Our research group enters one new uncrewed surface boat a year in autonomous-boat contests on lakes and ponds. The boat must find buoys, hold a course, turn on the spot and carry a small experiment. Students launch it, change its batteries on the bank and repair it between runs. It meets sun, rain, spray and gravel shores.

We supply the sensors:
- a lidar, 103 mm across, 73 mm high and 0.83 kg, with a 1/4-20 thread and two 4 mm pins 88.9 mm apart
- a camera with a 1/4-20 thread
- a radio antenna, 42 mm across and about 350 mm long, with an N socket
- a stop button for a 22 mm panel hole

| Need | Target or limit |
|---|---|
| Volume | 1 boat a year |
| Size, everything fitted | 1,800 x 900 x 900 mm |
| Mass without payload | 30 kg at most |
| Payload | 3 kg, 200 x 120 x 90 mm |
| Thrust ahead | 100 N in all |
| Supply | 22.2 V packs, 860 W at most |
| Contest run | 0.5 h |
| Tow-line snatch | 550 N, by a two-leg bridle (275 N a leg) |
| Freeboard to the lowest joint, loaded | 100 mm at least |
| Hulls flooded | stays afloat |
| Lidar view | all round, 10 degrees lost at most |
| Emergency stop | by button on board and by hand transmitter; a lost link also stops it |
| Battery change | without tools |
| Cost, first boat with tooling, without our sensors | 70,000 US dollars |

**Design reasoning**

**What the water and the bank ask**

The governing loads are 100 N of thrust, 275 N on each towing leg, 30 N of payload and the boat's weight on a gravel shore. With payload I take 28 kg, or 275 N, and let one landing point carry half of it, 140 N. I also allow a 20 N hand knock at the antenna's top.

**1. Three hulls**

A single hull 300 mm wide would hold the load, but its thrusters could stand only about 0.1 m off the centre line. Two hulls at the full beam turn well, but payload and batteries must then be split between them or ride high on a bridge. I use a centre hull 300 mm wide for the heavy things and two side hulls, each 118 mm wide, centred 297 mm out. The flange is 756 mm wide.

**2. Steering by thrust**

A rudder does nothing at rest. One thruster under each side hull gives 50 N x 0.297 m = 14.9 N m, and reversing the other adds to it. No steering gear is needed.

**3. Shells without laminating**

Carbon laminate would be lighter and its moulds cheaper, but our shop does not laminate. The tunnels between the hulls are 88 mm wide at the roof and 219 mm deep, so a vacuum-formed sheet would thin badly there. The lower shell is therefore rotomoulded polypropylene with an even 3 mm wall and 3 degrees of draft. The shallow deck is formed from ASA, which stands sunlight, to a mean 2.5 mm.

Two large tools for one boat a year are dear. The cost aim therefore rules out any other mould: the rest is printed, cut from sheet, sawn, turned, etched or bought.

**4. A joint that opens**

Polypropylene does not glue, so the deck is bolted on. Nine M4 screws with wing nuts clamp 4 mm spacers, and a 6 mm foam strip is squeezed to the same 4 mm. At the bow the screws stand far apart, so two beams hold the shell's flat wings up to the strip. Frames, pads and clips are also polypropylene and are welded in.

**5. Few holes under water**

Each thruster bolts to a 12 mm pad welded under the keel, and its screws end in the pad. Its lead runs outside the hull, up the tunnel and in through a gland on the after deck. Only three drain holes pierce the bottom. The towing eyes sit 45 mm below the shell's flange, above the waterline, and share one aluminium backing plate of 256 x 56 mm.

**6. A thruster that can be mended**

- The propeller is 76 mm across in a 77.5 mm bore. Its open area is 0.0032 m², so 50 N needs a jet of √(50 / (1,000 x 0.0032)) = 4.0 m/s and ideally 50 x 4.0 / 2 = 100 W.
- The motor is rated at 0.4 N m and 3,500 rpm, or 147 W, without a reducer. That leaves 47 W for losses, a thin margin.
- The stator is potted and the motor runs flooded, so there is no shaft seal to fail. Two PPS bushes carry the shaft. Going ahead, 50 N on about 70 mm² of flange is 0.7 MPa.
- Thrust acts 67 mm below the keel pad: 3.35 N m, or 13 N between outer screws 260 mm apart.
- The body is printed nylon. Two screws free the tail cone and two more the propeller, with the thruster still on the hull.
- A skeg reaches 6 mm below the nozzle and meets the ground first.

**7. Batteries, payload and tray**

Two 22.2 V, 16 Ah packs feed the drives and the electronics separately, so a thruster surge cannot reset the computer. They stand upright in a printed cradle, 73 mm above the keel's inside.

The payload is strapped to a shelf low in the centre hull. Most other electronics sit on one 380 x 450 mm tray, which is wired and tested on the bench and lifts out through the 400 x 490 mm hatch.

**8. The hatch**

Hinges would press the seal unevenly, so the lid lifts off. The gasket covers about 10,700 mm² and needs 14 kPa: 150 N, or 38 N downward at each of four latches. They pull along the deck's 41 degree side, so each needs 38 / sin 41° = 58 N, and is rated at 400 N. The lid is 3 mm polycarbonate, kept flat by an aluminium tube frame.

**9. Sensors in clear view**

The lidar stands on a raised seat 1,150 mm forward of the stern datum, where only the radio antenna and one lead cross its view. The antenna hides 42 mm at 694 mm, or 3.5 degrees. The lead of the satellite antenna on the lidar's cap hides about 3 more, also astern. The camera sits on the nose and tilts 20 degrees each way, held by a friction clamp, to suit the boat's trim.

**10. Stopping and wiring**

The relay coil of the drive supply hangs on the button, a fail-safe radio switch, its own holding contact and the control board in series. Any one of them opens it, and it stays out until it is reset by transmitter. Thruster leads part at sealed connectors and pull out of open clips. Sensor leads keep their plugs, because slit rubber cones close round them in the deck. Each leak probe's lead ends in a two-pole screw-terminal plug of 3.5 mm pitch, which mates with no other socket on the tray. A plain 2.5 mm plug would also fit a 12 V socket, which would overfeed the 5 V probe and leave the hull unwatched.

**How the pieces are made**

- Lower shell: rotomoulded, then trimmed and drilled. It needs draft, round coves and an even wall.
- Deck: thermoformed, routed and drilled. It needs sloping walls and round edges.
- Frames, bulkheads, beams and clips: laser-cut from 6 mm polypropylene.
- Tray, hatch rim and ramp doubler: laser-cut ABS; the rim and the doubler are bonded to the deck.
- Thruster bodies, propellers, cradle, and the antenna and camera mounts: printed PA12.
- Lid: cut, bent hot, then routed and drilled.
- Backing plates: laser-cut aluminium. Rails and lid frame: sawn aluminium.
- Shafts, collars, bearing tubes and rotor bases: turned.
- Power and control boards: etched and soldered.
- Motor stators, magnet rings, bushes, latches, packs and the other electronics: bought.

**Assembly and service**

1. Weld pads, drain bosses and clips outside the shell.
2. Join the cross frames with the rails, then weld in frames, bulkheads, beams and shelf.
3. Fit foam, inserts, drain plugs, towing eyes and cradle after the hot work.
4. Build the thrusters on the bench and bolt them to the pads.
5. Fit the tray on its pins.
6. Equip the deck, lower it, tighten the wing nuts and couple the leads.
7. Lower the packs in, strap and plug them, and latch the hatch.

**Check against the brief**

- Volume: met; nothing needs a batch.
- Size: met; 1,505 x 756 x 789 mm, about 1,515 long with the camera tilted down and 763 wide with wing nuts turned outward.
- Mass: to be tested. The design figure is 22 kg, but a sum by groups comes nearer 25 kg.
- Payload: met; 148 mm is free between shelf and computer fan, and the shelf is 240 x 173 mm.
- Thrust: to be tested, with the speed controllers limited to 22 A. The motor's peak torque falls there from 0.5 to 0.44 N m, still above its rated 0.4 N m.
- Supply: not shown yet, even with that limit. At 25 A, 2 x 16 V x 25 A + 60 W = 860 W, which leaves nothing for losses in controllers and converters. At 22 A the motors take 2 x 16 V x 22 A = 704 W; with a tenth lost in controllers and leads, the drive pack gives 704 / 0.9 = 782 W. The control pack gives 22.2 V x 3 A = 67 W, converters included, which makes 849 W in all. That tenth is a guess, and over 11% breaks the 860 W limit. The loss must be measured and the current cut if need be; 20 A still gives 0.4 N m.
- Run: to be tested. A drive pack holds 355 Wh. With a tenth in reserve it lasts 24.5 minutes at the full 782 W, so half an hour needs a mean below 640 W.
- Towing: to be tested. The eyes are rated at 75 kg; the shell needs a proof pull.
- Freeboard: to be tested; I estimate about 145 mm loaded.
- Flooded: to be tested. The foam displaces 9.6 litres, against 9.5 kg of packs, electronics and payload, plus sensors, motors and metal parts; all of these displace some water too. Packs and a closed payload displace 4.0 litres, leaving about 4 kg for the rest; that sum must be finished, and foam added if it fails.
- Lidar view: met; under 7 degrees lost.
- Stop: to be tested, both ways and with the link cut.
- Battery change: met; latches, strap and plugs work by hand.
- Landing and handling: not shown; skeg, bracket and pad weld must be worked out at 140 N, the antenna's socket at 20 N x 0.35 m = 7 N m.
- Sun, rain and spray: to be tested. The shut hull keeps in up to 145 W, so its temperature must be worked out first.
- Cost: not costed; quotes for both tools and all parts must first be summed against 70,000 dollars. Printed, cut and bought parts serve it, as does keeping to two shell tools.

Weak spots I accept, save the two marked open:
- The payload goes in only with the tray out.
- The bow seam relies on beams between distant screws (open: if a hose test finds leaks, it needs more screws).
- The wet bushes will wear (open: their life at 0.7 MPa and 1.5 m/s must be worked out).
- The lifting eyes are under the hatch, so the shut boat needs slings.

design.py (build123d, millimetres) builds the pieces and their assembly, and ends with product, the parts list, where each made piece names the folder of its shop programs. Its other words: bodies: what moves as one, the first standing still; joins: how the copies of a body hold; joints: a tree, each at 0 in the pose drawn; after: joints that move first; holds_by: the pair that keeps a setting, or hand, or load; loose: taken away before the rest moves; stops: copies that meet at the end of a range; followers: pushed along until they touch; cables: drawn only; order: each copy with the way it comes from, and how far; show: about six seconds of the product at work; slack: loose by nature, but captive; flexes: a piece that bends as the hinge; pushed: stays until it is moved on; in_place: wound, tied or threaded where it sits; carries: the load of its use; yearly: how many are made in a year; spec: the ratings, loads, sizes and flows of such a product; drives: what moves each axis; tools: tool points with their payload; balances: it walks, flies, swims or balances. Part 1 of 4:

FILE: design.py
"""Autonomous competition trimaran: bolted deck and lower shell, two ducted thrusters, lidar, nose camera."""

import functools
import math

from build123d import *
from build123d.topology import topo_explore_connected_faces


# The boat's frame: x forward from the stern tips, y to port, z up from the underside of the deck flange.
UP = (Align.CENTER, Align.CENTER, Align.MIN)
DOWN = (Align.CENTER, Align.CENTER, Align.MAX)
SIDES = (1, -1)  # port, starboard
FAR = 2000
CLEAR = {2: 2.4, 3: 3.4, 4: 4.5, 5: 5.5, 6: 6.6}  # clearance holes for screws


def sin(angle):
    return math.sin(math.radians(angle))


def cos(angle):
    return math.cos(math.radians(angle))


def tan(angle):
    return math.tan(math.radians(angle))


def facet(point, slope, facing):
    """A plane through point that falls by slope toward the heading `facing` (0 is the bow, 90 port). Its x runs uphill."""
    return Plane(point, x_dir=(-cos(slope) * cos(facing), -cos(slope) * sin(facing), sin(slope)),
                 z_dir=(sin(slope) * cos(facing), sin(slope) * sin(facing), cos(slope)))


# ---- Plan of the boat
SKIN = 2.5
HULL_SKIN = 3
FLANGE = 22
STERN, STEM, BOW = (-10, 300), (1206, 292), (1458, 0)  # where the walls would meet without their rounding
BODY_AFT, BODY_FORE = 290, 940  # the parallel middle body
SIDE_OUT, SIDE_IN = 356, 238
POST_R, TIP_R = 12, 15  # stern posts and side stems; the flange's tips are trimmed blunter
NOTCH = 332
SEAM_GAP, SEAM_SEAL = 4, 6  # the foam strip, squeezed and free
SEAM_BAND, SPACER_D = (12, 18), 7  # the strip's edges from the deck line, and the spacers that the screws clamp
SEAM_SCREW_OUT = 15  # from the deck line to the flange screws
SEAM_SCREW_X = {"inner": 215, "quarter": 200, "waist": 785, "bow": 1394}

# ---- Lower shell
DEPTH = 222
DRAFT = 3
COVE_R, CHINE_R, KEEL_SLOPE = 10, 20, 80
CENTRE_HALF = 150
CENTRE_STEM, CENTRE_STEM_R = (1477, 0), 16
SIDE_BILGE = (60, 35)  # radius, and the slope at which the chine takes over
CENTRE_BILGE = (160, 60)
BAND_W, BAND_T = 34, 0.3  # chafing bands down the stern posts and the stems
BAND_ENDS = {"stern": 125, "stem": 1090, "forefoot": 1250}
TOW_Y, TOW_DEPTH = 100, 45  # two eyes in the transom, for a towing bridle
TOW_PLATE, TOW_THREAD = (256, 56, 3.04), 20  # one plate backs both, from corner to corner of the transom
DRAINS_AT = [(1060, 0), (1000, (SIDE_OUT + SIDE_IN) / 2), (1000, -(SIDE_OUT + SIDE_IN) / 2)]  # forward in each keel, since the boat lies nose down ashore
DRAIN_BOSS, DRAIN_HOLE, DRAIN_THREAD, DRAIN_HEAD, DRAIN_SQUEEZE = (30, 20), 10, (12, 1.5, 20), (20, 4), 0.25  # M12 x 1.5

# ---- Deck
DECK_TOP = 80
KNUCKLE, KNUCKLE_R = (347, 22), 30
SHOULDER, INNER_WALL, RAMP = 41, 80, 23  # slopes
CROWN_R, EDGE_R, VALLEY_R, FOOT_R = 20, 14, 14, 6
LEDGE_R, CHEEK_R, RIDGE_R = 40, 120, 400
RIDGE_TIP, RIDGE_TOP, RIDGE_RISE, RIDGE_SINK = 10, 70, 3.5, 24  # the side decks taper to a point under the flange
LEDGE, LEDGE_SLOPE, NOSE_TOP = 101, 3, 97
CHEEK = ((900, -167), 530, 70)  # the round ends of the side decks: centre, radius at the foot, slope
PROW = ((1038, -138), 440, 62)
LAP, LAP_R, LAP_PROUD = ((50.5, 3), (56.5, 84)), 8, 0.4  # the seam across the prow: heading and height of each end
NOSE_FOOT, NOSE_SLOPE = 1448, 60
LIDAR_X, PYRAMID_TOP, PYRAMID_HALF = 1150, 157, 56
PYRAMID_AFT, PYRAMID_FORE, PYRAMID_SIDE, PYRAMID_R = 32, 23, 26, 30  # three slopes, and the rounding between them
HATCH_X, HATCH_OPENING, HATCH_CORNER = 745, (400, 490), 12  # opening
PYRAMID_FOOT = LIDAR_X - PYRAMID_HALF - (PYRAMID_TOP - DECK_TOP) / tan(PYRAMID_AFT)


def ramp_at(x, y):
    return facet((x, y, SKIN + (x - NOTCH) * tan(RAMP)), RAMP, 180)


def pyramid_aft_at(x, y):
    return facet((x, y, PYRAMID_TOP - (LIDAR_X - PYRAMID_HALF - x) * tan(PYRAMID_AFT)), PYRAMID_AFT, 180)


def shoulder_at(x, side, z):
    return facet((x, side * (KNUCKLE[0] - (z - KNUCKLE[1]) / tan(SHOULDER)), z), SHOULDER, side * 90)


def nose_at(z):
    return facet((NOSE_FOOT - z / tan(NOSE_SLOPE), 0, z), NOSE_SLOPE, 0)


def on_arc(start, end, x, out):
    """The place at x on the arc that leaves start along the boat and reaches end, moved out from it."""
    radius = ((end[0] - start[0]) ** 2 + (end[1] - start[1]) ** 2) / (2 * (start[1] - end[1]))
    grown = radius + out * math.copysign(1, radius)
    return x, start[1] - radius + grown * math.cos(math.asin((x - start[0]) / grown))


SEAM_SCREWS = [(NOTCH - SEAM_SCREW_OUT, 0)] + [
    (x, side * y) for side in SIDES for x, y in (
        on_arc((BODY_AFT, SIDE_IN), STERN, SEAM_SCREW_X["inner"], SEAM_SCREW_OUT),
        on_arc((BODY_AFT, SIDE_OUT), STERN, SEAM_SCREW_X["quarter"], SEAM_SCREW_OUT),
        (SEAM_SCREW_X["waist"], SIDE_OUT + SEAM_SCREW_OUT),
        on_arc((BODY_FORE, SIDE_OUT), BOW, SEAM_SCREW_X["bow"], SEAM_SCREW_OUT))]

# ---- Thrusters
# Their own frame: z forward from the after face of the stator base, y up.
THRUSTER_X, THRUSTER_Y = 385, (SIDE_OUT + SIDE_IN) / 2
NOZZLE_D, NOZZLE_BORE, NOZZLE_FORE, NOZZLE_AFT = 97, 77.5, 6, -42
MOUNT_Y, MOUNT_Z, MOUNT_PITCH = 49, -20.5, 19  # the usual thruster foot: four M3 on a 19 mm square
POD_D, POD_RECESS, POD_NOSE, POD_TAIL = 41, 35, 51, -62
HUB_FORE, WEB_FORE, WEB_AFT = 14, 11.5, 5
ARMS, ARM_Z, SHOE, SHOE_R, ARM_SCREW_R = 4, -1.5, (10, 9, 4), 43, 48.2
VANE_Z, VANE_SHOE, VANE_R, VANE_SCREW_R = -34.5, (8, 10, 7), 42, 45.2  # the tail cone's vanes stand in pockets of the nozzle that are open aft
TUBE_D, TUBE_FORE, TUBE_AFT, TUBE_COLLAR = 11, 13, -17, 14
BUSH_BORE, BUSH_D, BUSH_L, BUSH_FLANGE, BUSH_RIM = 5, 7, 5, 11, 1
END_PLAY, PRINT_PLAY = 0.1, 0.2  # on each side
PRESS, KNURL_PRESS, GLUE_PLAY, RUN = 0.03, 0.08, 0.04, 0.1  # on the diameter
STATOR_D, STATOR_L, STATOR_FORE, STATOR_SLOTS = 28, 15, -1, 9
RING_D, RING_BORE, MAGNET_BORE, MAGNETS = 35, 32.6, 28.8, 12
ROTOR_AFT, ROTOR_DISC, ROTOR_PILOT, ROTOR_SPIGOT = -26, (-23.5, -20.5), 10, 2
ROTOR_FORE = TUBE_AFT - BUSH_RIM - END_PLAY
SHAFT_L, GROOVE_D, GROOVE_W = 47, 4, 4
SHAFT_TAIL, CLIP_D, CLIP_T, CLIP_GROOVE = 2.5, 9, 0.7, 0.8  # DIN 6799 size 4, behind the rotor base
COLLAR_D, COLLAR_L, COLLAR_Z = 12, 6, TUBE_FORE + BUSH_RIM + END_PLAY
PROP_D, PROP_PITCH, BLADES, BLADE_Z, PROP_SCREW_R, POD_GAP = 76, 85, 3, -16, 11, 1
FLOW_D, FLOW_R, FLOW_COUNT = 5, 11, 4  # cooling water comes in at the pod's slit, passes the windings and leaves by these holes
NOSE_SCREW_R, NOSE_SCREW_Z, LEAD_Y, LEAD_BOSS, THRUSTER_LEAD = 13.5, 19.5, 10.5, (6.4, 9), 6
INSERT_D, INSERT_L, M5_INSERT = 4, 4, (6, 10)
BRACKET_H, BRACKET_PLATE, STRUT, STRUT_SEAT = 18, (40, 286, 6), (33, 76), 8
SKEG_ROOT, SKEG_TIP, SKEG_UNDER = (78, 165, 14), (72, 112, 9), 6  # after edge, forward edge and thickness; how far it reaches below the nozzle
RUBBER = 1.5  # sealing washers
KEEL_MIDDLE, KEEL_PITCH, KEEL_PAD_T = 60, 130, 12
KEEL_SCREW_Z = [KEEL_MIDDLE + k * KEEL_PITCH for k in (-1, 0, 1)]
AXIS_HEIGHT = NOZZLE_D / 2 + SKEG_UNDER  # above the floor, on which the skegs stand
SEAM = SEAM_GAP + DEPTH + KEEL_PAD_T + BRACKET_H + MOUNT_Y + AXIS_HEIGHT
TUNNEL_Y, WALL_CLIP_X, WALL_CLIP_DEPTHS, LINK_X = (CENTRE_HALF + SIDE_IN) / 2, 500, (165, 105), 400  # the lead's way along the hull, and its connector under the tunnel's roof
LINK_D, LINK_L, LINK_NUT, LINK_THREAD, LINK_CLIP_AT = 20, 55, (27, 18), (22, 1.5, 10), 30
CLIP_WALL, CLIP_FOOT, CLIP_BARB, LEAD_CLIP_OFF, LINK_CLIP_OFF = 3, 40, 0.4, 10, 18  # open clips, and how far from the shell they hold lead and connector

# ---- Hatch and latches
LID_T, LID_GAP, SKIRT_GAP, LID_CORNER, LID_ROOT = 3, 4, 2, 5, 1.5  # between its flaps the lid is trimmed just past the start of each bend
GASKET_T, GASKET, RIM, SHEET = 6, (1, 7), 16, 3  # widths measured from the opening
LID_TUBE, LID_TUBE_WALL, LID_FRAME = 19.05, 1.6, tuple(size - 10 for size in HATCH_OPENING)  # keeps the lid flat on its gasket
LID_Z = DECK_TOP + LID_GAP
LID_AFT = NOTCH + (DECK_TOP - SKIN) / tan(RAMP) + CROWN_R * tan(RAMP / 2)
LID_FORE = PYRAMID_FOOT - PYRAMID_R * tan(PYRAMID_AFT / 2)
SKIRT_R, SKIRT_REACH, SKIRT_X = 6, 19, (526, 954)
LID_HALF = KNUCKLE[0] - (LID_Z - KNUCKLE[1]) / tan(SHOULDER) + SKIRT_GAP / sin(SHOULDER) - SKIRT_R * tan(SHOULDER / 2)
AFT_FLAP, FORE_FLAP, ENTRY_NOTCH = (228, 14), (236, 175, 44), 20  # half-widths and reach; how far the fore flap keeps from the cable entry's middle
BLANK_LEGS = (21, 7)  # of the skirts and the after flap, as bent and before they are routed
FLAP_T, FLAP_LAP = 1.5, 28  # the fore flap is a thinner sheet, lapped on the lid
FLAP_R = PYRAMID_R - LID_GAP - LID_T - FLAP_T
LATCH_X, LATCH_NOTCH = (662, 851), (13, 9, 50)  # the notch's half-width, how far it runs straight, its half-width at the edge
LATCH_L, LATCH_W, LATCH_T, LATCH_WIRE = 60, 20, 1, 2.5
LATCH_PIVOT, LATCH_CHEEK, BAIL_PIVOT, BAIL_END = 7, 5.5, (-6, 4.8), 21
LATCH_TOP, LATCH_STOP, LATCH_END = LATCH_PIVOT + LATCH_CHEEK, -24.5, -31  # the shut lever lies on a tongue of the base
CATCH_X, CATCH_LEAF, CATCH_BARB, CATCH_PLAY, CATCH_SLOT = -28, (0.3, 6, 17), 0.7, 0.2, (4, 7)  # the safety catch
LATCH_SCREWS, LATCH_BOSS, KEEPER_SCREWS, KEEPER_HOLE = (-9, -18), (6, 4.5), (11, 19), 3.2
LATCH_PLATE, KEEPER_PLATE = (28, 40, 3.04), (16, 290, 3.04)  # backing plates; one lies under both keepers of a side
LID_HOLE = 5  # for M3: the keepers can be set by 1 each way, and the lid can grow
KEEPER_W, KEEPER_L, KEEPER_T, KEEPER_R = 9.5, 23, 1.2, 1.35

# ---- Lidar and satellite antennas
LIDAR_D, LIDAR_BASE, LIDAR_WINDOW, LIDAR_CAP, LIDAR_PINS = 103, 22, 38, 13, 88.9  # the usual puck lidar: 1/4-20 and two pins
LIDAR_SEAT_D, LIDAR_PLATE, LIDAR_PLATE_T = 98, 84, 6.35
LIDAR_SPINDLE, LIDAR_HUB, LIDAR_TABLE = 12, 22, 4
LIDAR_Z, LIDAR_TAIL, LIDAR_TAIL_Z = PYRAMID_TOP + SHEET, 16, 11
LIDAR_TOP = LIDAR_Z + LIDAR_BASE + LIDAR_WINDOW + LIDAR_CAP
TRIPOD, TRIPOD_PITCH, TRIPOD_HOLE, DOWEL = 6.35, 1.27, 6.6, 4
LIDAR_SCREW, BONDED_SEAL = 19.05, (11, 8.25, 1)  # the seal's steel ring, size M6
PUCK_D, PUCK_H, PUCK_TAIL, PUCK_TAIL_Z, AFT_PUCK = 58, 20, 6, 9, (381, 185)
ENTRY, ENTRY_HOLE = (1005, 25), 25
LIDAR_LEAD, COAX, CAMERA_LEAD = 5, 3, 3.5
ENTRY_BORES, DECK_CLIP_X, LEAD_OFF = {LIDAR_LEAD: -3, COAX: 4}, 1041, 5.5
GROMMET_HOLE = 18  # it passes a USB plug
CONE_PROUD, CONE_TAPER, CONE_GRIP = 1, 14, 0.5  # a lead's rubber cone: how far it stands out of the deck, its half angle, and how much smaller than the lead it is bored
SEAT_DEEP, SEAT_WALL, SEAT_EAR, SEAT_PLATE_T = 12, (4.5, 3.5), (9, 5, 8), 3.04  # its seat under the deck; the ears' distance from the hole, radius and height
VENT_AT, VENT_THREAD, VENT_HEAD, VENT_NUT = (385, -100), (16, 1.5, 9), (20, 3, 8), (22, 5)  # the hull breathes through a membrane, low on the ramp
PUCK_GROMMET, CAMERA_GROMMET_Z, GLANDS_AT, GLAND_PITCH, GLAND_HOLE = (378, 95), 75, (398, -40), 26, 12.2

# ---- Radio antenna and stop button
MAST_FOOT, MAST_RAKE = (458, 120, 78), 4
SOCKET_D, SLEEVE_D, SLEEVE_H, CLAMP_Z = 72, 44, 25, 5
MAST_D, MAST_TOP, MAST_CAP = 42, 351, (45, 12)
MAST_STEM, MAST_DEEP, MAST_JACK, MAST_HOLE, SOCKET_SCREWS = 32, 8, (15.875, 14), 36, 38
N_PLUG, N_THREAD, N_PITCH = (21, 38), 8, 1.058  # N connector, 5/8-24; it is tightened on the antenna and goes down through the socket with it
CORD, CORD_GROOVE, FOOT_RING, STEM_RING_Z = 2.5, (3.3, 2), 59, -4.5  # the socket's two O-rings, squeezed by a fifth
DOUBLER, DOUBLER_X = (160, 440, 6), 429  # under the ramp, for the mast and the stop button
PILOT = 2.4  # for the 2.9 and 3 mm thread-forming screws
STOP_AT, STOP_HOLE, STOP_THREAD = (464, -155), 22.5, 22  # the standard 22 mm panel hole
STOP_HEAD, STOP_COLLAR, STOP_RISE, STOP_TRAVEL, STOP_DEEP = (40, 14), (29.5, 6), 29, 5, 47
GUARD_D, GUARD_BORE, GUARD_H, GUARD_FLOOR, GUARD_WINDOW = (60, 54), 46, 25, 2, (32, 42, 17)  # the head stands proud by more than its travel

# ---- Camera mount
TILT_AT, TILT = (1447, 75), 20
KITE_FOOT, KITE = (8, 55), [(1478, 44, 10), (1460, 88, 4), (1433, 88, 4)]  # heights on the nose; free corners with their radii
KITE_W, FORK_FLOOR, STOP_RIB, KITE_SCREWS_Z = 32, 56, 8, (24, 44)
ARM_W, ARM_HUB, ARM_PLATE, ARM_REACH, ARM_GUSSET = 24, 8, (5, 10), (-14, 53), 16  # from the pivot
CAMERA, CAMERA_X, CAMERA_EYE = (29, 44, 27), 38.5, 14

# ---- Frames, batteries and tray
FRAME_T, FRAME_TOP, BOND, LIMBER = 6, 13, 0.1, 10
FIT_GAP = 1.2  # to the moulding's inner walls, which stray by 0.6; the weld fills it
SIDE_FRAME, CROSS_FRAMES, BRIDGE_H, CABLE_GATE = 305, (526, 934), 40, (240, 20)
SIDE_FRAMES = (SIDE_FRAME, CROSS_FRAMES[0] - FRAME_T, CROSS_FRAMES[1] + FRAME_T)  # the last two lap on the arms of the cross frames
ARM_LAP, BULKHEAD_HEAD, BULKHEAD_FOOT, FRAME_WINDOW = 12, (44, 36), 40, (130, 90)  # how far an arm runs past a side hull's middle
WING_BEAMS, BEAM_TOE = {"aft": (1253, 237), "fore": (1321, 189)}, 3.5  # where each stands and half its length inside the deck; the height of its toes
SIDE_FOAM, BOW_FOAM, SIDE_FOAM_TOP, BOW_FOAM_TOP, FOAM_PRESS = (145, 64, 110), (150, 170, 136), 20, 35, 1
RAIL, RAIL_X, RAIL_Y = (CROSS_FRAMES[1] - CROSS_FRAMES[0] - FRAME_T, 19.05, 12.7), (sum(CROSS_FRAMES) + FRAME_T) / 2, 190
RAIL_LIFT = 3.2  # clear of the tunnel's roof and its welds
RAIL_THREAD, EYE_THREAD, EYE_X, THUMB_X, PEG_X = 15, 13, (-175, 175), (-140, 135), -120  # from the rail's middle: the tray goes on one way only
TRAY, TRAY_X, TRAY_CORNER = (380, 450, 6), 738, 6
PACK_NOTCH, EYE_NOTCH, LEAD_SLOT, LEAD_SLOT_AT = (78, 200), (35, 57), (36, 130), 4
TRAY_Z = RAIL_LIFT + RAIL[2] - SEAM_GAP + TRAY[2]
PACK, PACK_X, PACK_Z = (65, 76, 190), 586, -150  # upright, 73 above the keel
XT90, XT90_DROP, XT90_GRIP, FUSE_HOLDER, BALANCE = (21, 10, 10), 11, 16, 26, (5, 18, 6)  # the keyed plug's width, height and depth in its socket
CRADLE_WALL, CRADLE_H, CRADLE_PLAY, CRADLE_BOLT_Y, CRADLE_BOLT_Z, CRADLE_BOSS = 3, 150, 1, 87, (20, 130), 14
PACK_Y = (CRADLE_WALL + PACK[1]) / 2 + CRADLE_PLAY
STRAP_W, STRAP_T, STRAP_SLOT = 20, 1.5, (24, 6)
PAYLOAD_X, PAYLOAD_L, PAYLOAD_SLOPE = 760, 240, 50  # the shelf lies where the bilge has this slope; above it is room for 240 x 160 x 110
PAYLOAD_WINDOW, PAYLOAD_PITCH, PAYLOAD_STRAP_Y = (56, 96), 80, 63
PROBE, PROBE_AT = (24, 16, 8), (30, -205)

# ---- Electrics on the tray
# Each unit: its place from the tray's middle, its size, and its keyed sockets as (heading of the face, offset to the left, height) or (TOP, x, y).
TOP = "top"
DRIVE_Y, ESC_PITCH = -105, 32
UNITS = {
    "Computer": ((105, 0), (150, 150, 38), {name: (180, 54 - 21 * k, 14) for k, name in enumerate(("supply", "camera", "network", "compass", "inertial", "control"))}),  # under the tray
    "Network switch": ((62, 105), (64, 96, 26), {name: (180, 33 - 22 * k, 12) for k, name in enumerate(("computer", "lidar", "radio", "supply"))}),
    "Lidar interface": ((140, 95), (64, 64, 26), {"network": (TOP, -18, 0), "supply": (TOP, -18, 20), "lidar": (0, -10, 12)}),
    "Radio": ((-40, 192), (100, 40, 24), {"antenna": (180, 0, 12), "network": (0, 10, 10), "supply": (0, -10, 10)}),
    "Inertial unit": ((160, -30), (46, 44, 14), {"aft puck": (TOP, -10, 12), "fore puck": (0, 14, 7), "data": (TOP, -10, -14)}),
    "Receiver": ((-155, 138), (40, 28, 12), {"data": (0, -7, 6), "stop": (0, 7, 6)}),
    "Radio stop": ((-45, 0), (30, 20, 12), {"receiver": (180, 0, 6), "contacts": (0, 0, 6)}),
    "Main switch": ((-62, -185), (48, 48, 28), {}),
    "Relay": ((62, -185), (44, 44, 34), {"coil": (90, 13, 22)}),
    "Fuse block": ((85, DRIVE_Y), (50, 76, 22), {"sense": (TOP, 14, 0), **{side: (180, -side * ESC_PITCH / 2, 12) for side in SIDES}}),
}
STUDS = {  # upright M5 studs, each on a shelf: the heading of its side, and its offset to the left
    "Main switch": {"control in": (180, -12), "drive in": (180, 12), "control out": (0, 12), "drive out": (0, -12)},
    "Relay": {"in": (180, 0), "out": (0, 0)},
    "Fuse block": {"plus": (0, -20), "minus": (0, 20)},
}
SHELF, STUD_L, LUG_T, LUG_REACH, LUG_H = (16, 8), 9, 1.2, 11, 18
ESC, ESC_SOCKETS = (46, 26, 12), {"supply": (0, 0, 6), "motor": (180, 0, 6), "signal": (TOP, 14, 0)}
COMPASS, DATA_SOCKET, PROBE_SOCKET = (36, 36, 16), (TOP, 0, 0), (0, 0, 4)
PLUG, EAR, EAR_T = 8, 10, 4
COMPUTER_HOLES, COMPUTER_THREAD, COMPUTER_RUNNER, FAN_POST = (110, 138), 8, (12, 2.5), 8  # tapped M4 in its runners; four posts hold its fan off the fins
FAN_X, FAN_T, TRAY_FAN, COMPUTER_FAN = -50, 15, (60, 50, 57, 29), (92, 82.5, 89, 36)  # frame, screw pitch, bore and hub
FANS = [(FAN_X, DRIVE_Y), (FAN_X, -DRIVE_Y)]  # they blow up through the tray, into the heat spreader and onto the power board
SPREADER, SPREADER_BASE, SPREADER_FOOT, SPREADER_HOLES = (80, 64, 22), 4, (9, 2), (60, 73)
FINS, FIN_T, FIN_GAP = 11, 1.5, 1.5
BOARD_T, BOARD_EDGE, BOARD_HOLE, STANDOFF = 1.6, 4, 3.2, 10
STOP_PIN_PITCH, RECEIVER_PIN_PITCH = 7.92, 2  # JST B2P3-VH and B3B-PH
PACK_PIN_PITCH, RADIO_PIN_PITCH = 5, 3  # XT30 and Micro-Fit 3.0
PROBE_PIN_PITCH = 3.5  # Phoenix MCV 1,5/2-G-3,5: no other plug on the tray fits it
BOARDS = {  # place and turn, size, and the middle of each connector
    "Power board": ((FAN_X, 110, 180), (100, 70), {"in": (43, -16), "computer": (-43, 18), "network": (-30, -29), "lidar": (-18, -29), "control": (-43, -14),
                                                   "starboard fan": (-6, -29), "port fan": (6, -29), "computer fan": (18, -29), "radio": (43, 14)}),
    "Control board": ((80, 0, 0), (96, 60), {"supply": (-42, 10), "stop": (-33.5, -23), "radio stop": (-20, -23), "coil": (-5, -23), 1: (20.5, -23), -1: (29.5, -23),
                                             "receiver": (-14, -5), "centre leak": (43, -8), "port leak": (43, -17), "starboard leak": (8.5, -23), "drive rail": (34, 25.5), "usb": (40, 10)}),
}
BEND = 3.5  # a cable's bends, in diameters

# ---- Where things stand in the boat
BOAT = Pos(0, 0, SEAM)
THRUSTERS = [Plane((THRUSTER_X, side * THRUSTER_Y, AXIS_HEIGHT - SEAM), x_dir=(0, 1, 0), z_dir=(1, 0, 0)).location for side in SIDES]
OVER, ACROSS = Rot(180, 0, 0), Rot(90, 0, 0)
UPRIGHT = Rot(0, 0, 90) * ACROSS  # a frame's place, across the boat
SKYWARD = Rot(-90, 0, 0)  # in a thruster's frame
ARM_SCREWS = [Rot(0, 0, 360 / ARMS * k) * Pos(0, ARM_SCREW_R, ARM_Z) * SKYWARD for k in range(ARMS)]
VANES = [Rot(0, 0, 360 / ARMS * (k + 0.5)) * Pos(0, VANE_R, VANE_Z) * SKYWARD for k in range(ARMS)]
TAIL_SCREWS = [vane * Pos(0, 0, VANE_SCREW_R - VANE_R) for vane in VANES[::2]]
MOUNT_HOLES = [Pos(i * MOUNT_PITCH / 2, MOUNT_Y, MOUNT_Z + j * MOUNT_PITCH / 2) * SKYWARD for i in SIDES for j in SIDES]
KEEL_SCREWS = [Pos(0, MOUNT_Y + BRACKET_H - BRACKET_PLATE[2], z) * SKYWARD * OVER for z in KEEL_SCREW_Z]
NOSE_HOLES = [Pos(side * NOSE_SCREW_R, 0, WEB_FORE) for side in SIDES]
PROP_SCREWS = [Pos(side * PROP_SCREW_R, 0, ROTOR_AFT) * OVER for side in SIDES]
FLOW_HOLES = [Rot(0, 0, 360 / FLOW_COUNT * (k + 0.5)) * Pos(FLOW_R, 0, ROTOR_DISC[0]) for k in range(FLOW_COUNT)]
BUSHES = [Pos(0, 0, TUBE_FORE), Pos(0, 0, TUBE_AFT) * OVER]
KEEPERS = [Pos(x, side * LID_HALF, LID_Z + LID_T) * Rot(0, 0, -side * 90) for side in SIDES for x in LATCH_X]
KEEPER_ROWS = [x - sum(LATCH_X) / 2 for x in LATCH_X]
LID_HOLES = [tuple((keeper * Pos(x, 0)).position)[:2] for keeper in KEEPERS for x in KEEPER_SCREWS]
HOOK = Pos(0, 0, KEEPER_T + KEEPER_R)
LID_BARS = {axis: [Pos(HATCH_X, 0, LID_Z - LID_TUBE / 2) * Rot(0, 0, 90 * axis + turn) * Pos(0, (LID_FRAME[1 - axis] - LID_TUBE) / 2) for turn in (0, 180)] for axis in (0, 1)}


def latch_at(x, side):
    """On the shoulder, so that the shut bail lies in the keeper's hook."""
    shoulder = shoulder_at(x, side, KNUCKLE[1])
    hook = shoulder.to_local_coords(Vector(x, side * LID_HALF, LID_Z + LID_T) + HOOK.position)
    return shoulder.location * Pos(hook.X - BAIL_END - (KEEPER_R - LATCH_WIRE / 2), 0, 0)


LATCHES = [latch_at(x, side) for side in SIDES for x in LATCH_X]
LIDAR_PIN_HOLES = [Rot(0, 0, 45) * Pos(side * LIDAR_PINS / 2, 0, 0) for side in SIDES]
PYRAMID = Pos(LIDAR_X, 0, PYRAMID_TOP)
LIDAR = Pos(LIDAR_X, 0, LIDAR_Z)
PUCKS = [Pos(LIDAR_X, 0, LIDAR_TOP) * Rot(0, 0, 165), ramp_at(*AFT_PUCK).location * Rot(0, 0, -90)]
ENTRY_PLACE = pyramid_aft_at(*ENTRY).location
DECK_CLIP = pyramid_aft_at(DECK_CLIP_X, ENTRY[1] + ENTRY_BORES[LIDAR_LEAD]).location
GROMMETS = [ramp_at(*PUCK_GROMMET).location * Rot(0, 0, 90), nose_at(CAMERA_GROMMET_Z).location]
LEAD_SEALS = [(ENTRY_PLACE, ENTRY_HOLE), *((place, GROMMET_HOLE) for place in GROMMETS)]
SEAT_FOOT = Pos(0, 0, -SKIN - SEAT_DEEP)
VENT = ramp_at(*VENT_AT).location
GLANDS = [ramp_at(GLANDS_AT[0], GLANDS_AT[1] + side * GLAND_PITCH / 2).location for side in SIDES]
MAST = Pos(*MAST_FOOT) * Rot(0, MAST_RAKE, 0)
MAST_SEAT = ramp_at(*tuple(ramp_at(NOTCH, 0).intersect(Axis(MAST)))[:2]).location
SOCKET_HOLES = [Pos(i * SOCKET_SCREWS / 2, j * SOCKET_SCREWS / 2) for i in SIDES for j in SIDES]
DOUBLER_PLACE = ramp_at(DOUBLER_X, 0).location * Pos(0, 0, -SKIN - DOUBLER[2])
CLAMP = Pos(0, -SLEEVE_D / 2, CLAMP_Z) * Rot(90, 0, 0)
GUARD = ramp_at(*STOP_AT).location
STOP = GUARD * Pos(0, 0, GUARD_FLOOR)
PIVOT = Pos(TILT_AT[0], 0, TILT_AT[1])
CAMERA_PLACE = PIVOT * Pos(CAMERA_X, 0, ARM_PLATE[1])
KITE_HOLES = [nose_at(z).location for z in KITE_SCREWS_Z]
SHELL = Pos(0, 0, -SEAM_GAP)
TOW_EYES = [Plane((NOTCH + TOW_DEPTH * tan(DRAFT), side * TOW_Y, -TOW_DEPTH), x_dir=(0, 1, 0), z_dir=(-cos(DRAFT), 0, -sin(DRAFT))).location for side in SIDES]  # in the shell's frame
TOW_MIDDLE = TOW_EYES[0] * Pos(-TOW_Y, 0)
KEEL_PADS = [SHELL * Pos(THRUSTER_X + KEEL_MIDDLE, side * THRUSTER_Y, -DEPTH - KEEL_PAD_T) for side in SIDES]
DRAINS = [SHELL * Pos(x, y, -DEPTH) * OVER for x, y in DRAINS_AT]
PAD_HOLES = [Pos(z - KEEL_MIDDLE, 0) * OVER for z in KEEL_SCREW_Z]
FRAMES = [SHELL * Pos(x, 0) * UPRIGHT for x in CROSS_FRAMES]
BULKHEADS = [SHELL * Pos(x, side * THRUSTER_Y) * UPRIGHT for x in SIDE_FRAMES for side in SIDES]
BEAMS = {name: SHELL * Pos(x, 0) * UPRIGHT for name, (x, _) in WING_BEAMS.items()}
TRAY_TOP = Pos(TRAY_X, 0, TRAY_Z)
UNDER_TRAY = Pos(0, 0, -TRAY[2]) * OVER
RAILS = [Pos(RAIL_X, side * RAIL_Y, RAIL_LIFT - SEAM_GAP) for side in SIDES]
RAIL_ENDS = [rail * Pos(end * (RAIL[0] / 2 + FRAME_T), 0, RAIL[2] / 2) * Rot(0, end * 90, 0) for end in SIDES for rail in RAILS]
THUMB_HOLES = [Pos(RAIL_X - TRAY_X + x, side * RAIL_Y) for side in SIDES for x in THUMB_X]
PEG_HOLES = [Pos(RAIL_X - TRAY_X + PEG_X, side * RAIL_Y) for side in SIDES]
CRADLE_PLACE = Pos(PACK_X, 0, PACK_Z)
CRADLE_FEET = [Pos(CROSS_FRAMES[0] + FRAME_T - PACK_X, side * CRADLE_BOLT_Y, z) * Rot(0, -90, 0) for side in SIDES for z in CRADLE_BOLT_Z]
PACKS = [CRADLE_PLACE * Pos(0, side * PACK_Y) for side in SIDES]  # control, drive
PACK_SOCKET = Pos(PACK[0] / 2, 0, PACK[2] - XT90_DROP) * Rot(0, 90, 0)
PROBES = [Pos(x + FRAME_T, y, PROBE_AT[1]) * Rot(0, 90, 0) * Rot(0, 0, 180)  # centre, port, starboard
          for x, y in ((CROSS_FRAMES[0], PROBE_AT[0]), *((SIDE_FRAMES[1], side * THRUSTER_Y) for side in SIDES))]
COMPASS_PLACE = Pos(WING_BEAMS["aft"][0], 0, BRIDGE_H / 2 - SEAM_GAP) * Rot(0, -90, 0)
ESCS = [TRAY_TOP * Pos(FAN_X, DRIVE_Y + side * ESC_PITCH / 2, SPREADER[2]) for side in SIDES]
FAN_PLACES = [Pos(*fan) * UNDER_TRAY for fan in FANS]
LEAD_CLIPS = {side: [SHELL * Pos(WALL_CLIP_X, side * (SIDE_IN + depth * tan(DRAFT)), -depth) * Rot(side * (90 + DRAFT), 0, 0) * Rot(0, 0, side * 90) for depth in WALL_CLIP_DEPTHS] for side in SIDES}
LINK_CLIPS = [SHELL * Pos(LINK_X + end * LINK_CLIP_AT, side * TUNNEL_Y, -HULL_SKIN) * OVER for side in SIDES for end in SIDES]
LINKS = [SHELL * Pos(LINK_X, side * TUNNEL_Y, -HULL_SKIN - LINK_CLIP_OFF) * Rot(0, 90, 0) for side in SIDES]
ON_EDGE = Pos(-FRAME_T / 2, 0) * UPRIGHT  # a clip, square to x


def on_tray(name):
    """A unit's or a board's place, from the middle of the tray's top."""
    if name in BOARDS:
        x, y, turn = BOARDS[name][0]
        return Pos(x, y) * Rot(0, 0, turn)
    return Pos(*UNITS[name][0]) * (UNDER_TRAY if name == "Computer" else Pos())


def board_at(name):
    return TRAY_TOP * on_tray(name) * Pos(0, 0, STANDOFF)


def grid(width, length):
    return [Pos(i * width / 2, j * length / 2) for i in SIDES for j in SIDES]


def ears(size):
    return [Pos(0, side * (size[1] + EAR) / 2) for side in SIDES]


def ear_holes(name):
    return [] if name == "Computer" else ears(UNITS[name][1])


def seat_screws(hole):
    return [Pos(side * (hole / 2 + SEAT_EAR[0]), 0) for side in SIDES]


def board_holes(name):
    return grid(*(size - 2 * BOARD_EDGE for size in BOARDS[name][1]))


def socket_on(size, socket):
    """A socket's place on a unit, with z out of its face."""
    heading, left, up = socket
    if heading == TOP:
        return Pos(left, up, size[2])
    return Rot(0, 0, heading) * Pos(size[1 if heading % 180 else 0] / 2, left, up) * Rot(0, 90, 0)


def stud_on(name, stud):
    """The foot of a stud on its unit, with x outward."""
    heading, left = STUDS[name][stud]
    return Rot(0, 0, heading) * Pos((UNITS[name][1][0] + SHELF[0]) / 2, left, SHELF[1])


EAR_HOLES = [on_tray(name) * hole for name in UNITS for hole in ear_holes(name)]
LUGS = {(name, stud): TRAY_TOP * on_tray(name) * stud_on(name, stud) for name in STUDS for stud in STUDS[name]}
PLATE_HOLES = [Pos(*FANS[0]) * hole for hole in grid(*SPREADER_HOLES)]
FAN_HOLES = [fan * hole for fan in FAN_PLACES for hole in grid(TRAY_FAN[1], TRAY_FAN[1])[::3]]
COMPUTER_SCREWS = [Pos(*UNITS["Computer"][0]) * hole for hole in grid(*COMPUTER_HOLES)]
COMPUTER_FAN_PLACE = on_tray("Computer") * Pos(0, 0, UNITS["Computer"][1][2] + FAN_POST)
FAN_POSTS = grid(COMPUTER_FAN[1], COMPUTER_FAN[1])
POST_HOLES = [on_tray(name) * hole for name in BOARDS for hole in board_holes(name)]


def shell_holes():
    return ([(Plane((x, y, 0)), CLEAR[4]) for x, y in SEAM_SCREWS] + [(Plane(eye), CLEAR[6]) for eye in TOW_EYES]
            + [(Plane((x, y, -DEPTH), z_dir=(0, 0, -1)), DRAIN_HOLE) for x, y in DRAINS_AT])


def deck_holes():
    holes = [(Pos(x, y, SKIN), CLEAR[4]) for x, y in SEAM_SCREWS]
    holes += [(latch * Pos(x, 0, 0), CLEAR[3]) for latch in LATCHES for x in LATCH_SCREWS]
    holes += [(PYRAMID, TRIPOD_HOLE), (ENTRY_PLACE, ENTRY_HOLE), (MAST_SEAT, MAST_HOLE), (GUARD, STOP_HOLE), (VENT, VENT_THREAD[0] + 0.5)]
    holes += [(PYRAMID * pin, CLEAR[4]) for pin in LIDAR_PIN_HOLES] + [(MAST_SEAT * hole, CLEAR[3]) for hole in SOCKET_HOLES]
    holes += [(place, GROMMET_HOLE) for place in GROMMETS] + [(place, GLAND_HOLE) for place in GLANDS] + [(place, CLEAR[3]) for place in KITE_HOLES]
    return [(Plane(place), d) for place, d in holes]


# ======================================================== Hull and deck

def side_plan():
    with BuildSketch() as plan:
        with BuildLine():
            for y in (SIDE_OUT, SIDE_IN):
                TangentArc((BODY_AFT, y), STERN, tangent=(-1, 0))
                Line((BODY_AFT, y), (BODY_FORE, y))
                TangentArc((BODY_FORE, y), STEM, tangent=(1, 0))
        make_face()
    return plan.face()


def centre_plan():
    with BuildSketch() as plan:
        with BuildLine():
            Line((NOTCH, CENTRE_HALF), (BODY_FORE, CENTRE_HALF))
            TangentArc((BODY_FORE, CENTRE_HALF), CENTRE_STEM, tangent=(1, 0))
            mirror(about=Plane.XZ)
            Line((NOTCH, CENTRE_HALF), (NOTCH, -CENTRE_HALF))
        make_face()
    return plan.face()


def deck_plan(grow):
    """The deck line, where the walls meet the flange, moved out by grow."""
    with BuildSketch() as plan:
        with BuildLine():
            Line((NOTCH, SIDE_IN), (BODY_AFT, SIDE_IN))
            for y in (SIDE_IN, SIDE_OUT):
                TangentArc((BODY_AFT, y), STERN, tangent=(-1, 0))
            Line((BODY_AFT, SIDE_OUT), (BODY_FORE, SIDE_OUT))
            TangentArc((BODY_FORE, SIDE_OUT), BOW, tangent=(1, 0))
            mirror(about=Plane.XZ)
            Line((NOTCH, SIDE_IN), (NOTCH, -SIDE_IN))
        make_face()
        fillet(plan.vertices().group_by(Axis.X)[0], TIP_R)
        fillet([corner for corner in plan.vertices() if abs(corner.X - NOTCH) < 0.1], FLANGE + VALLEY_R)
        offset(amount=grow)
    return plan.face()


def bilge_point(bilge, slope, wall):
    """How far in from the top of the wall, and how deep, a hull's section lies where it leans by slope."""
    radius, angle = bilge
    chine_depth = DEPTH - CHINE_R * sin(KEEL_SLOPE)
    depth = chine_depth - (radius - CHINE_R) * sin(angle)
    inset = depth * tan(DRAFT) + radius / cos(DRAFT)
    if slope > angle:
        inset, depth, radius = inset - (radius - CHINE_R) * cos(angle), chine_depth, CHINE_R
    return inset - (radius - wall) * cos(slope), depth + (radius - wall) * sin(slope)


def waterline(plan, inset, depth, slope, post_r, wall):
    """A hull's outline at one depth. The room's corners are tighter than the skin's, the less so the more they rake."""
    face = Face(plan.outer_wire().offset_2d(-inset, Kind.INTERSECTION)) if inset else plan
    legs = [(edge @ end, (edge % end) * (1 - 2 * end)) for edge in face.edges() for end in (0, 1)]
    for corner in face.vertices():
        one, other = (way for start, way in legs if (start - Vector(corner)).length < 0.01)
        sharp = sin(one.get_angle(other) / 2)
        if sharp < 0.95:
            tighter = wall * (1 / cos(slope) - math.hypot(sharp, tan(slope))) / (1 - sharp)
            face = face.fillet_2d(post_r - tighter, [face.vertices().sort_by_distance(corner)[0]])
    return Pos(0, 0, -depth) * face


def hull(plan, bilge, post_r, wall):
    """One hull: flat topsides with draft, a round bilge and a flat keel. With wall, the room inside."""
    keel = math.degrees(math.asin((CHINE_R * sin(KEEL_SLOPE) - wall) / (CHINE_R - wall)))
    line = lambda slope: waterline(plan, *bilge_point(bilge, slope, wall), slope, post_r, wall)
    with BuildPart() as body:
        loft([waterline(plan, wall / cos(DRAFT), 0, DRAFT, post_r, wall), line(DRAFT)], ruled=True)
        loft([line(DRAFT + (bilge[1] - DRAFT) * k / 6) for k in range(7)])
        loft([line(bilge[1] + (keel - bilge[1]) * k / 3) for k in range(4)])
    return body.part


def slab_edges(builder):
    """The edges along which bodies stand on a slab."""
    return [edge for face in builder.faces().sort_by(SortBy.AREA)[-2:] for wire in face.inner_wires() for edge in wire.edges()]


@functools.cache
def hull_body(wall):
    """The three hulls under a slab, coved where they meet it. With wall, the room inside."""
    with BuildPart() as body:
        with Locations((BOW[0] / 2, 0, wall - HULL_SKIN)):
            Box(FAR, FAR, FLANGE, align=UP)
        side = hull(side_plan(), SIDE_BILGE, POST_R, wall)
        add([side, side.mirror(Plane.XZ), hull(centre_plan(), CENTRE_BILGE, CENTRE_STEM_R, wall)])
        fillet(slab_edges(body), COVE_R + wall)
    return body.part


def band(plan, bilge, post_r, wall, y, end, way):
    """The strip of a slightly fuller hull that lies about its stem (way 1) or its stern post (way -1)."""
    with BuildPart() as strip:
        add(hull(plan, bilge, post_r, wall - BAND_T))
        with Locations((end + way * FAR / 2, y, -HULL_SKIN)):
            Box(FAR, BAND_W - 2 * wall, FAR, align=DOWN, mode=Mode.INTERSECT)
    return strip.part


@functools.cache
def banded_hull(wall):
    side = [band(side_plan(), SIDE_BILGE, POST_R, wall, y, BAND_ENDS[end], way) for y, end, way in ((STERN[1], "stern", -1), (STEM[1], "stem", 1))]
    with BuildPart() as body:
        add(hull_body(wall))
        add([*side, *(strip.mirror(Plane.XZ) for strip in side), band(centre_plan(), CENTRE_BILGE, CENTRE_STEM_R, wall, 0, BAND_ENDS["forefoot"], 1)])
    return body.part


def make_lower_shell():
    with BuildPart() as shell:
        extrude(deck_plan(FLANGE), DEPTH + 1, dir=(0, 0, -1))
        add(banded_hull(0), mode=Mode.INTERSECT)
        add(banded_hull(HULL_SKIN), mode=Mode.SUBTRACT)
        for plane, d in shell_holes():
            with Locations(plane):
                Cylinder(d / 2, 4 * HULL_SKIN, mode=Mode.SUBTRACT)
    return shell.part


def outline(plane, corners, wall=0):
    """A polygon of corners (u, v) or (u, v, radius) on a plane, moved in by wall."""
    with BuildSketch(plane) as sketch:
        Polygon(*(corner[:2] for corner in corners), align=None)
        for u, v, radius in (corner for corner in corners if len(corner) > 2):
            fillet(sketch.vertices().sort_by_distance((u, v, 0))[0], radius)
        if wall:
            offset(amount=-wall, kind=Kind.INTERSECTION)
    return sketch.sketch


def both_sides(half):
    return half + [(-y, *rest) for y, *rest in reversed(half) if y]


def creases(builder):
    """The edges at which two faces meet at an angle, clear of the body's foot and its after end."""
    found = []
    for edge in builder.edges():
        middle = edge @ 0.5
        normals = [Face(face).normal_at(middle) for face in topo_explore_connected_faces(edge, builder.part)]
        if len(normals) == 2 and normals[0].get_angle(normals[1]) > 3 and middle.Z > SKIN + 0.1 - RIDGE_SINK and middle.X > BODY_AFT + 0.1:
            found.append(edge)
    return found


def wall_y(z):
    """Half-breadths of the deck's shoulder and of the notch's wall at a height."""
    return KNUCKLE[0] - (z - KNUCKLE[1]) / tan(SHOULDER), SIDE_IN + z / tan(INNER_WALL)


DECK_SIDE = [(SIDE_OUT + RIDGE_SINK * (SIDE_OUT - KNUCKLE[0]) / KNUCKLE[1], -RIDGE_SINK), (*KNUCKLE, KNUCKLE_R)]

def side_deck(wall):
    """The tapering top of a side hull, aft of the middle body."""
    sections, run, whole = [], BODY_AFT - RIDGE_TIP, RIDGE_TOP + RIDGE_SINK
    fall = RIDGE_TOP + SKIN - run * tan(RIDGE_RISE)
    for k in range(7):
        aft = 1 - k / 6
        size = 1 - aft ** 2 * (RIDGE_TOP + SKIN) / whole
        top = (whole - aft * run * tan(RIDGE_RISE) - aft ** 2 * fall) / size - RIDGE_SINK
        crown = CROWN_R * size ** -0.3
        corners = DECK_SIDE + [(y, top, crown) for y in wall_y(top)] + [(wall_y(-RIDGE_SINK)[1], -RIDGE_SINK)]
        shrunk = [(STERN[1] + (y - STERN[1]) * size, (z + RIDGE_SINK) * size - RIDGE_SINK, *(r * size for r in rest)) for y, z, *rest in corners]
        sections.append(outline(Plane.YZ.offset(BODY_AFT - aft * run), shrunk, wall * math.hypot(1, 1.7 * aft * fall / run)))
    with BuildPart() as ridge:
        loft(sections)
    return ridge.part


def cone_pair(cone, wall):
    """What lies inside a cone and inside its mirror image."""
    (x, y), radius, slope = cone
    foot = radius + 2 * RIDGE_SINK / tan(slope) - wall / sin(slope)
    height = PYRAMID_TOP + 3 * RIDGE_SINK
    with BuildPart() as pair:
        for side, mode in zip(SIDES, (Mode.ADD, Mode.INTERSECT)):
            with Locations((x, side * y, -2 * RIDGE_SINK)):
                Cone(foot, foot - height / tan(slope), height, align=UP, rotation=(0, 0, 180), mode=mode)
    return pair.part


def bow_faces(wall):
    """All that lies within the steep faces round the bow: cheeks, prow and the flat nose."""
    with BuildPart() as bow:
        with Locations((CHEEK[0][0], 0, 0)):
            Box(FAR, FAR, FAR, align=(Align.MAX, Align.CENTER, Align.CENTER))
        add([cone_pair(CHEEK, wall), cone_pair(PROW, wall)])
        split(bisect_by=nose_at(0).offset(-wall), keep=Keep.BOTTOM)
        upright = lambda: [edge for edge in creases(bow) if (edge @ 0.5).X > LIDAR_X and edge.bounding_box().size.Z > PYRAMID_TOP]
        fillet([edge for edge in upright() if (edge @ 0.5).X < STEM[0] + 100], CHEEK_R + wall)
        fillet(upright(), PYRAMID_R - wall)
    return bow.part


def stern_notch(wall):
    """What is missing over the ramp, between the side decks."""
    ramp = ramp_at(NOTCH, 0).offset(-wall)
    with BuildPart() as notch:
        extrude(outline(Plane.YZ.offset(BODY_AFT - 100), both_sides([(wall_y(z)[1], z) for z in (-100, 130)]), -wall), 500, dir=(1, 0, 0))
        split(bisect_by=ramp)
        fillet([edge for edge in notch.faces().filter_by(ramp)[0].edges() if abs((edge @ 0.5).Y) > 1], VALLEY_R + wall)
    return notch.part


def lap_seam(wall):
    """A low bead that runs slantwise up the port side of the prow."""
    (x, y), radius, slope = PROW
    (low_heading, low), (high_heading, high) = LAP
    points = []
    for share in (0, 0.5, 1):
        heading, z = low_heading + share * (high_heading - low_heading), low + share * (high - low)
        reach = radius - z / tan(slope) - (LAP_R - LAP_PROUD) / sin(slope)
        points.append((x + reach * cos(heading), y + reach * sin(heading), z))
    with BuildPart() as bead:
        with BuildLine():
            path = ThreePointArc(*points)
        with BuildSketch(Plane(path @ 0, x_dir=(path % 0).cross(Vector(0, 0, 1)), z_dir=path % 0)):
            Circle(LAP_R - wall)
        sweep(path=path)
    return bead.part


@functools.cache
def deck_body(wall):
    """The deck as a solid on a slab. With wall, the room inside."""
    ledge = wall_y(LEDGE)[0]
    peak = PYRAMID_TOP + PYRAMID_HALF * tan(PYRAMID_SIDE)
    foot = (peak - LEDGE - ledge * tan(LEDGE_SLOPE)) / (tan(PYRAMID_SIDE) - tan(LEDGE_SLOPE))
    across = DECK_SIDE + [(ledge, LEDGE, LEDGE_R), (foot, peak - foot * tan(PYRAMID_SIDE), PYRAMID_R), (0, peak)]
    along = [(0, -100), (0, RIDGE_TOP - BODY_AFT * tan(RIDGE_RISE)),
             (BODY_AFT + (DECK_TOP - RIDGE_TOP) / tan(RIDGE_RISE), DECK_TOP, RIDGE_R),
             (PYRAMID_FOOT, DECK_TOP, PYRAMID_R),
             (LIDAR_X - PYRAMID_HALF, PYRAMID_TOP, PYRAMID_R), (LIDAR_X + PYRAMID_HALF, PYRAMID_TOP, PYRAMID_R),
             (LIDAR_X + PYRAMID_HALF + (PYRAMID_TOP - NOSE_TOP) / tan(PYRAMID_FORE), NOSE_TOP, PYRAMID_R), (FAR, NOSE_TOP), (FAR, -100)]
    with BuildPart() as body:
        extrude(outline(Plane.YZ.offset(BODY_AFT), both_sides(across), wall), BOW[0] + 80 - BODY_AFT, dir=(1, 0, 0))
        extrude(outline(Plane.XZ, along, wall), FAR, both=True, mode=Mode.INTERSECT)
        fillet([edge for edge in creases(body) if (edge @ 0.5).X < BOW[0] + 70], CROWN_R - wall)
        add(stern_notch(wall), mode=Mode.SUBTRACT)
        fillet([edge for edge in creases(body) if (edge @ 0.5).X < HATCH_X], CROWN_R - wall)
        add(bow_faces(wall), mode=Mode.INTERSECT)
        fillet(creases(body), EDGE_R - wall)
        ridge = side_deck(wall)
        add([ridge, ridge.mirror(Plane.XZ)])
        with Locations((BOW[0] / 2, 0, SKIN - wall)):
            Box(FAR, FAR, 2 * RIDGE_SINK, align=DOWN)
        fillet(slab_edges(body), FOOT_R + wall)
        add([lap_seam(wall), lap_seam(wall).mirror(Plane.XZ)])
    return body.part


def hatch_opening(grow=0):
    with BuildSketch() as opening:
        with Locations((HATCH_X, 0)):
            RectangleRounded(*(size + 2 * grow for size in HATCH_OPENING), HATCH_CORNER + grow)
    return opening.face()


def make_deck():
    with BuildPart() as deck:
        extrude(Pos(0, 0, -1) * deck_plan(FLANGE), PYRAMID_TOP + 2, dir=(0, 0, 1))
        add(deck_body(0), mode=Mode.INTERSECT)
        add(deck_body(SKIN), mode=Mode.SUBTRACT)
        extrude(Pos(0, 0, DECK_TOP) * hatch_opening(), 2 * SKIN, both=True, mode=Mode.SUBTRACT)
        for plane, d in deck_holes():
            with Locations(plane):
                Cylinder(d / 2, 4 * SKIN, mode=Mode.SUBTRACT)
    return deck.part


def make_seam_seal():
    with BuildPart() as seal:
        with BuildSketch():
            add(deck_plan(SEAM_BAND[1]))
            add(deck_plan(SEAM_BAND[0]), mode=Mode.SUBTRACT)
            with Locations(*SEAM_SCREWS):  # the strip closes round each spacer
                Circle(SPACER_D / 2 + 3.2)
                Circle(SPACER_D / 2, mode=Mode.SUBTRACT)
        extrude(amount=SEAM_SEAL)
    return seal.part


def make_drain_boss():
    """Welded under the keel, so that nothing stands in the water's way inside. Tapped M12 x 1.5."""
    return make_ring(DRAIN_BOSS[0], DRAIN_THREAD[0], DRAIN_BOSS[1])


def make_drain_plug():
    d, _, length = DRAIN_THREAD
    with BuildPart() as plug:
        revolve(outline(Plane.XZ, [(0, -length), (d / 2 - 1, -length), (d / 2, 1 - length), (d / 2, 0), (DRAIN_HEAD[0] / 2, 0), (DRAIN_HEAD[0] / 2, DRAIN_HEAD[1], 1.5), (0, DRAIN_HEAD[1])]), Axis.Z)
        with BuildSketch(Plane.XY.offset(DRAIN_HEAD[1])):
            RegularPolygon(d / 4, 6, major_radius=False)
        extrude(amount=-d / 2, mode=Mode.SUBTRACT)
    return plug.part


def make_tow_plate():
    with BuildPart() as plate:
        with BuildSketch():
            RectangleRounded(*TOW_PLATE[:2], 10)
            with GridLocations(2 * TOW_Y, 0, 2, 1):
                Circle(CLEAR[6] / 2, mode=Mode.SUBTRACT)
        extrude(amount=TOW_PLATE[2])
    return plate.part


# ======================================================== Thrusters

def countersunk(d, head, sunk, depth):
    """What a countersunk screw needs, from the top of its head down."""
    with BuildPart() as room:
        revolve(outline(Plane.XZ, [(0, sunk), (head / 2, sunk), (head / 2, 0), (d / 2, (d - head) / 2), (d / 2, -depth), (0, -depth)]), Axis.Z)
    return room.part


def make_nozzle():
    outer, inner, tail = NOZZLE_D / 2, NOZZLE_BORE / 2, ROTOR_AFT - 2 * POD_GAP
    with BuildPart() as nozzle:
        revolve(outline(Plane.XZ, [(outer - 6, NOZZLE_FORE, 2), (outer, NOZZLE_FORE, 3), (outer, -14, 60), (outer - 4, NOZZLE_AFT, 1.5),
                                   (inner + 1.5, NOZZLE_AFT, 1.5), (inner, tail, 40), (inner, -6, 20)]), Axis.Z)
        with BuildSketch(Plane.XZ.offset(-MOUNT_Y)) as foot:
            with Locations((0, MOUNT_Z)):
                RectangleRounded(MOUNT_PITCH + 11, MOUNT_PITCH + 11, 5.5)
            with Locations((0, (MOUNT_Z + ARM_Z) / 2)):
                SlotCenterToCenter(ARM_Z - MOUNT_Z, 11, rotation=90)
        extrude(amount=MOUNT_Y - SHOE_R + 1)
        with Locations(*(vane * Pos(0, -VANE_SHOE[1] / 2, PRINT_PLAY) for vane in VANES)):  # pockets for the vanes' shoes
            Box(VANE_SHOE[0] + 2 * PRINT_PLAY, 2 * VANE_SHOE[1], VANE_SHOE[2], align=(Align.CENTER, Align.MIN, Align.MAX), mode=Mode.SUBTRACT)
        with PolarLocations(0, ARMS), Locations((0, SHOE_R + PRINT_PLAY, ARM_Z - SHOE[1] / 2)):  # pockets for the arms' shoes
            Box(SHOE[0] + 2 * PRINT_PLAY, 2 * SHOE[2], 2 * SHOE[1], align=(Align.CENTER, Align.MAX, Align.MIN), mode=Mode.SUBTRACT)
        add([place * countersunk(CLEAR[3], 6.9, 2, 6) for place in ARM_SCREWS + TAIL_SCREWS], mode=Mode.SUBTRACT)
        with Locations(*MOUNT_HOLES):
            Cylinder(INSERT_D / 2, INSERT_L + 1.5, align=DOWN, mode=Mode.SUBTRACT)
    return nozzle.part


def make_tail_cone():
    """Two screws free it, and then the propeller comes off aft with the thruster on the hull."""
    tail, (wide, long, deep) = ROTOR_AFT - 2 * POD_GAP, VANE_SHOE
    with BuildPart() as cone:
        with BuildSketch(Plane.XZ):
            with BuildLine():
                Polyline((0, POD_TAIL), (0, tail - 18), (POD_RECESS / 2, tail - 7), (POD_RECESS / 2, tail), (POD_D / 2, tail), (POD_D / 2, tail - 5))
                TangentArc((POD_D / 2, tail - 5), (0, POD_TAIL), tangent=(0, -1))
            make_face()
        revolve(axis=Axis.Z)
        for vane in VANES:
            with BuildSketch(Plane(vane).offset(1 - deep)):
                SlotOverall(long - 0.5, 2.5, rotation=90)
            extrude(amount=POD_RECESS / 2 + deep - VANE_R)
            extrude(Plane(vane) * outline(Plane.XY, both_sides([(wide / 2 - 0.8, -long / 2), (wide / 2, 0.8 - long / 2), (wide / 2, long / 2, 2)])), deep, dir=-Plane(vane).z_dir)
        with Locations(*VANES[::2]):
            Cylinder(INSERT_D / 2, INSERT_L + 1.5, align=DOWN, mode=Mode.SUBTRACT)
    return cone.part


def make_stator_base():
    with BuildPart() as arm:
        for radius, z, chord, thick in ((POD_D / 2 - 2, 8, 12, 5), (SHOE_R - 2, ARM_Z, SHOE[1] - 1, 4)):
            with BuildSketch(Plane.XZ.offset(-radius)):
                with Locations((0, z)):
                    SlotOverall(chord, thick, rotation=90)
        loft()
        with Locations(Pos(0, SHOE_R, ARM_Z) * SKYWARD):
            Box(*SHOE, align=DOWN)
            Cylinder(3.5, 10, align=DOWN)
            Cylinder(PILOT / 2, 8.5, align=DOWN, mode=Mode.SUBTRACT)
        chamfer(arm.faces().sort_by(Axis.Z)[0].edges().filter_by(Axis.Y), 0.5)
    rim = POD_RECESS / 2
    with BuildPart() as base:
        revolve(outline(Plane.XZ, [(POD_D / 2, 0), (POD_D / 2, HUB_FORE), (rim + 0.5, HUB_FORE), (rim, HUB_FORE - 0.5), (rim, WEB_FORE), (TUBE_D / 2, WEB_FORE),
                                   (TUBE_D / 2, WEB_AFT + 0.4), (TUBE_D / 2 + 0.4, WEB_AFT), (rim, WEB_AFT), (rim, 0)]), Axis.Z)
        with PolarLocations(0, ARMS):
            add(arm.part)
        with Locations(*NOSE_HOLES):
            Cylinder(INSERT_D / 2, INSERT_L + 1, align=DOWN, mode=Mode.SUBTRACT)
        with Locations((0, LEAD_Y, WEB_AFT)):
            Cylinder(LEAD_BOSS[0] / 2 + PRINT_PLAY, HUB_FORE, align=UP, mode=Mode.SUBTRACT)
    return base.part


def tube_profile():
    """From the after end forward: the stator's seat, a collar, and the knurled spigot that is pressed into the stator base."""
    seat, spigot = (TUBE_D - GLUE_PLAY) / 2, (TUBE_D + KNURL_PRESS) / 2
    return [(seat - 0.4, TUBE_AFT), (seat, TUBE_AFT + 0.4), (seat, STATOR_FORE), (TUBE_COLLAR / 2, STATOR_FORE), (TUBE_COLLAR / 2, WEB_AFT), (spigot, WEB_AFT),
            (spigot, TUBE_FORE - 0.4), (spigot - 0.4, TUBE_FORE)]


def make_bearing_tube():
    """Both bushes sit in one bore, reamed in the set-up that turns the stator's seat."""
    bore = (BUSH_D - PRESS) / 2
    with BuildPart() as tube:
        revolve(outline(Plane.XZ, [(bore, TUBE_AFT + 0.3), (bore + 0.3, TUBE_AFT), *tube_profile(), (bore + 0.3, TUBE_FORE), (bore, TUBE_FORE - 0.3)]), Axis.Z)
    return tube.part


def make_nose_cone():
    spigot, seam, shoulder = POD_RECESS / 2 - PRINT_PLAY, HUB_FORE + PRINT_PLAY, HUB_FORE + 8
    room = COLLAR_D / 2 + 3
    with BuildPart() as cone:
        with BuildSketch(Plane.XZ):
            with Locations((0, shoulder)):
                Ellipse(POD_D / 2, POD_NOSE - shoulder)
                Rectangle(POD_D, POD_NOSE, align=(Align.MIN, Align.MIN), mode=Mode.INTERSECT)
            Polygon((room, WEB_FORE), (spigot - 0.5, WEB_FORE), (spigot, WEB_FORE + 0.5), (spigot, seam), (POD_D / 2, seam), (POD_D / 2, shoulder), (room, shoulder), align=None)
            Polygon((0, shoulder), (room, shoulder), (room, POD_NOSE - 14), (0, POD_NOSE - 7), align=None, mode=Mode.SUBTRACT)
        revolve(axis=Axis.Z)
        with Locations(*NOSE_HOLES):
            Cylinder(CLEAR[3] / 2, POD_NOSE, align=UP, mode=Mode.SUBTRACT)
            with Locations((0, 0, NOSE_SCREW_Z - WEB_FORE)):
                Cylinder(3.1, POD_NOSE, align=UP, mode=Mode.SUBTRACT)
        with BuildSketch(Plane.XZ):  # the lead leaves upward
            with Locations((0, shoulder - 2)):
                SlotOverall(26, THRUSTER_LEAD + 1, rotation=90)
        extrude(amount=-POD_D, mode=Mode.SUBTRACT)
    return cone.part
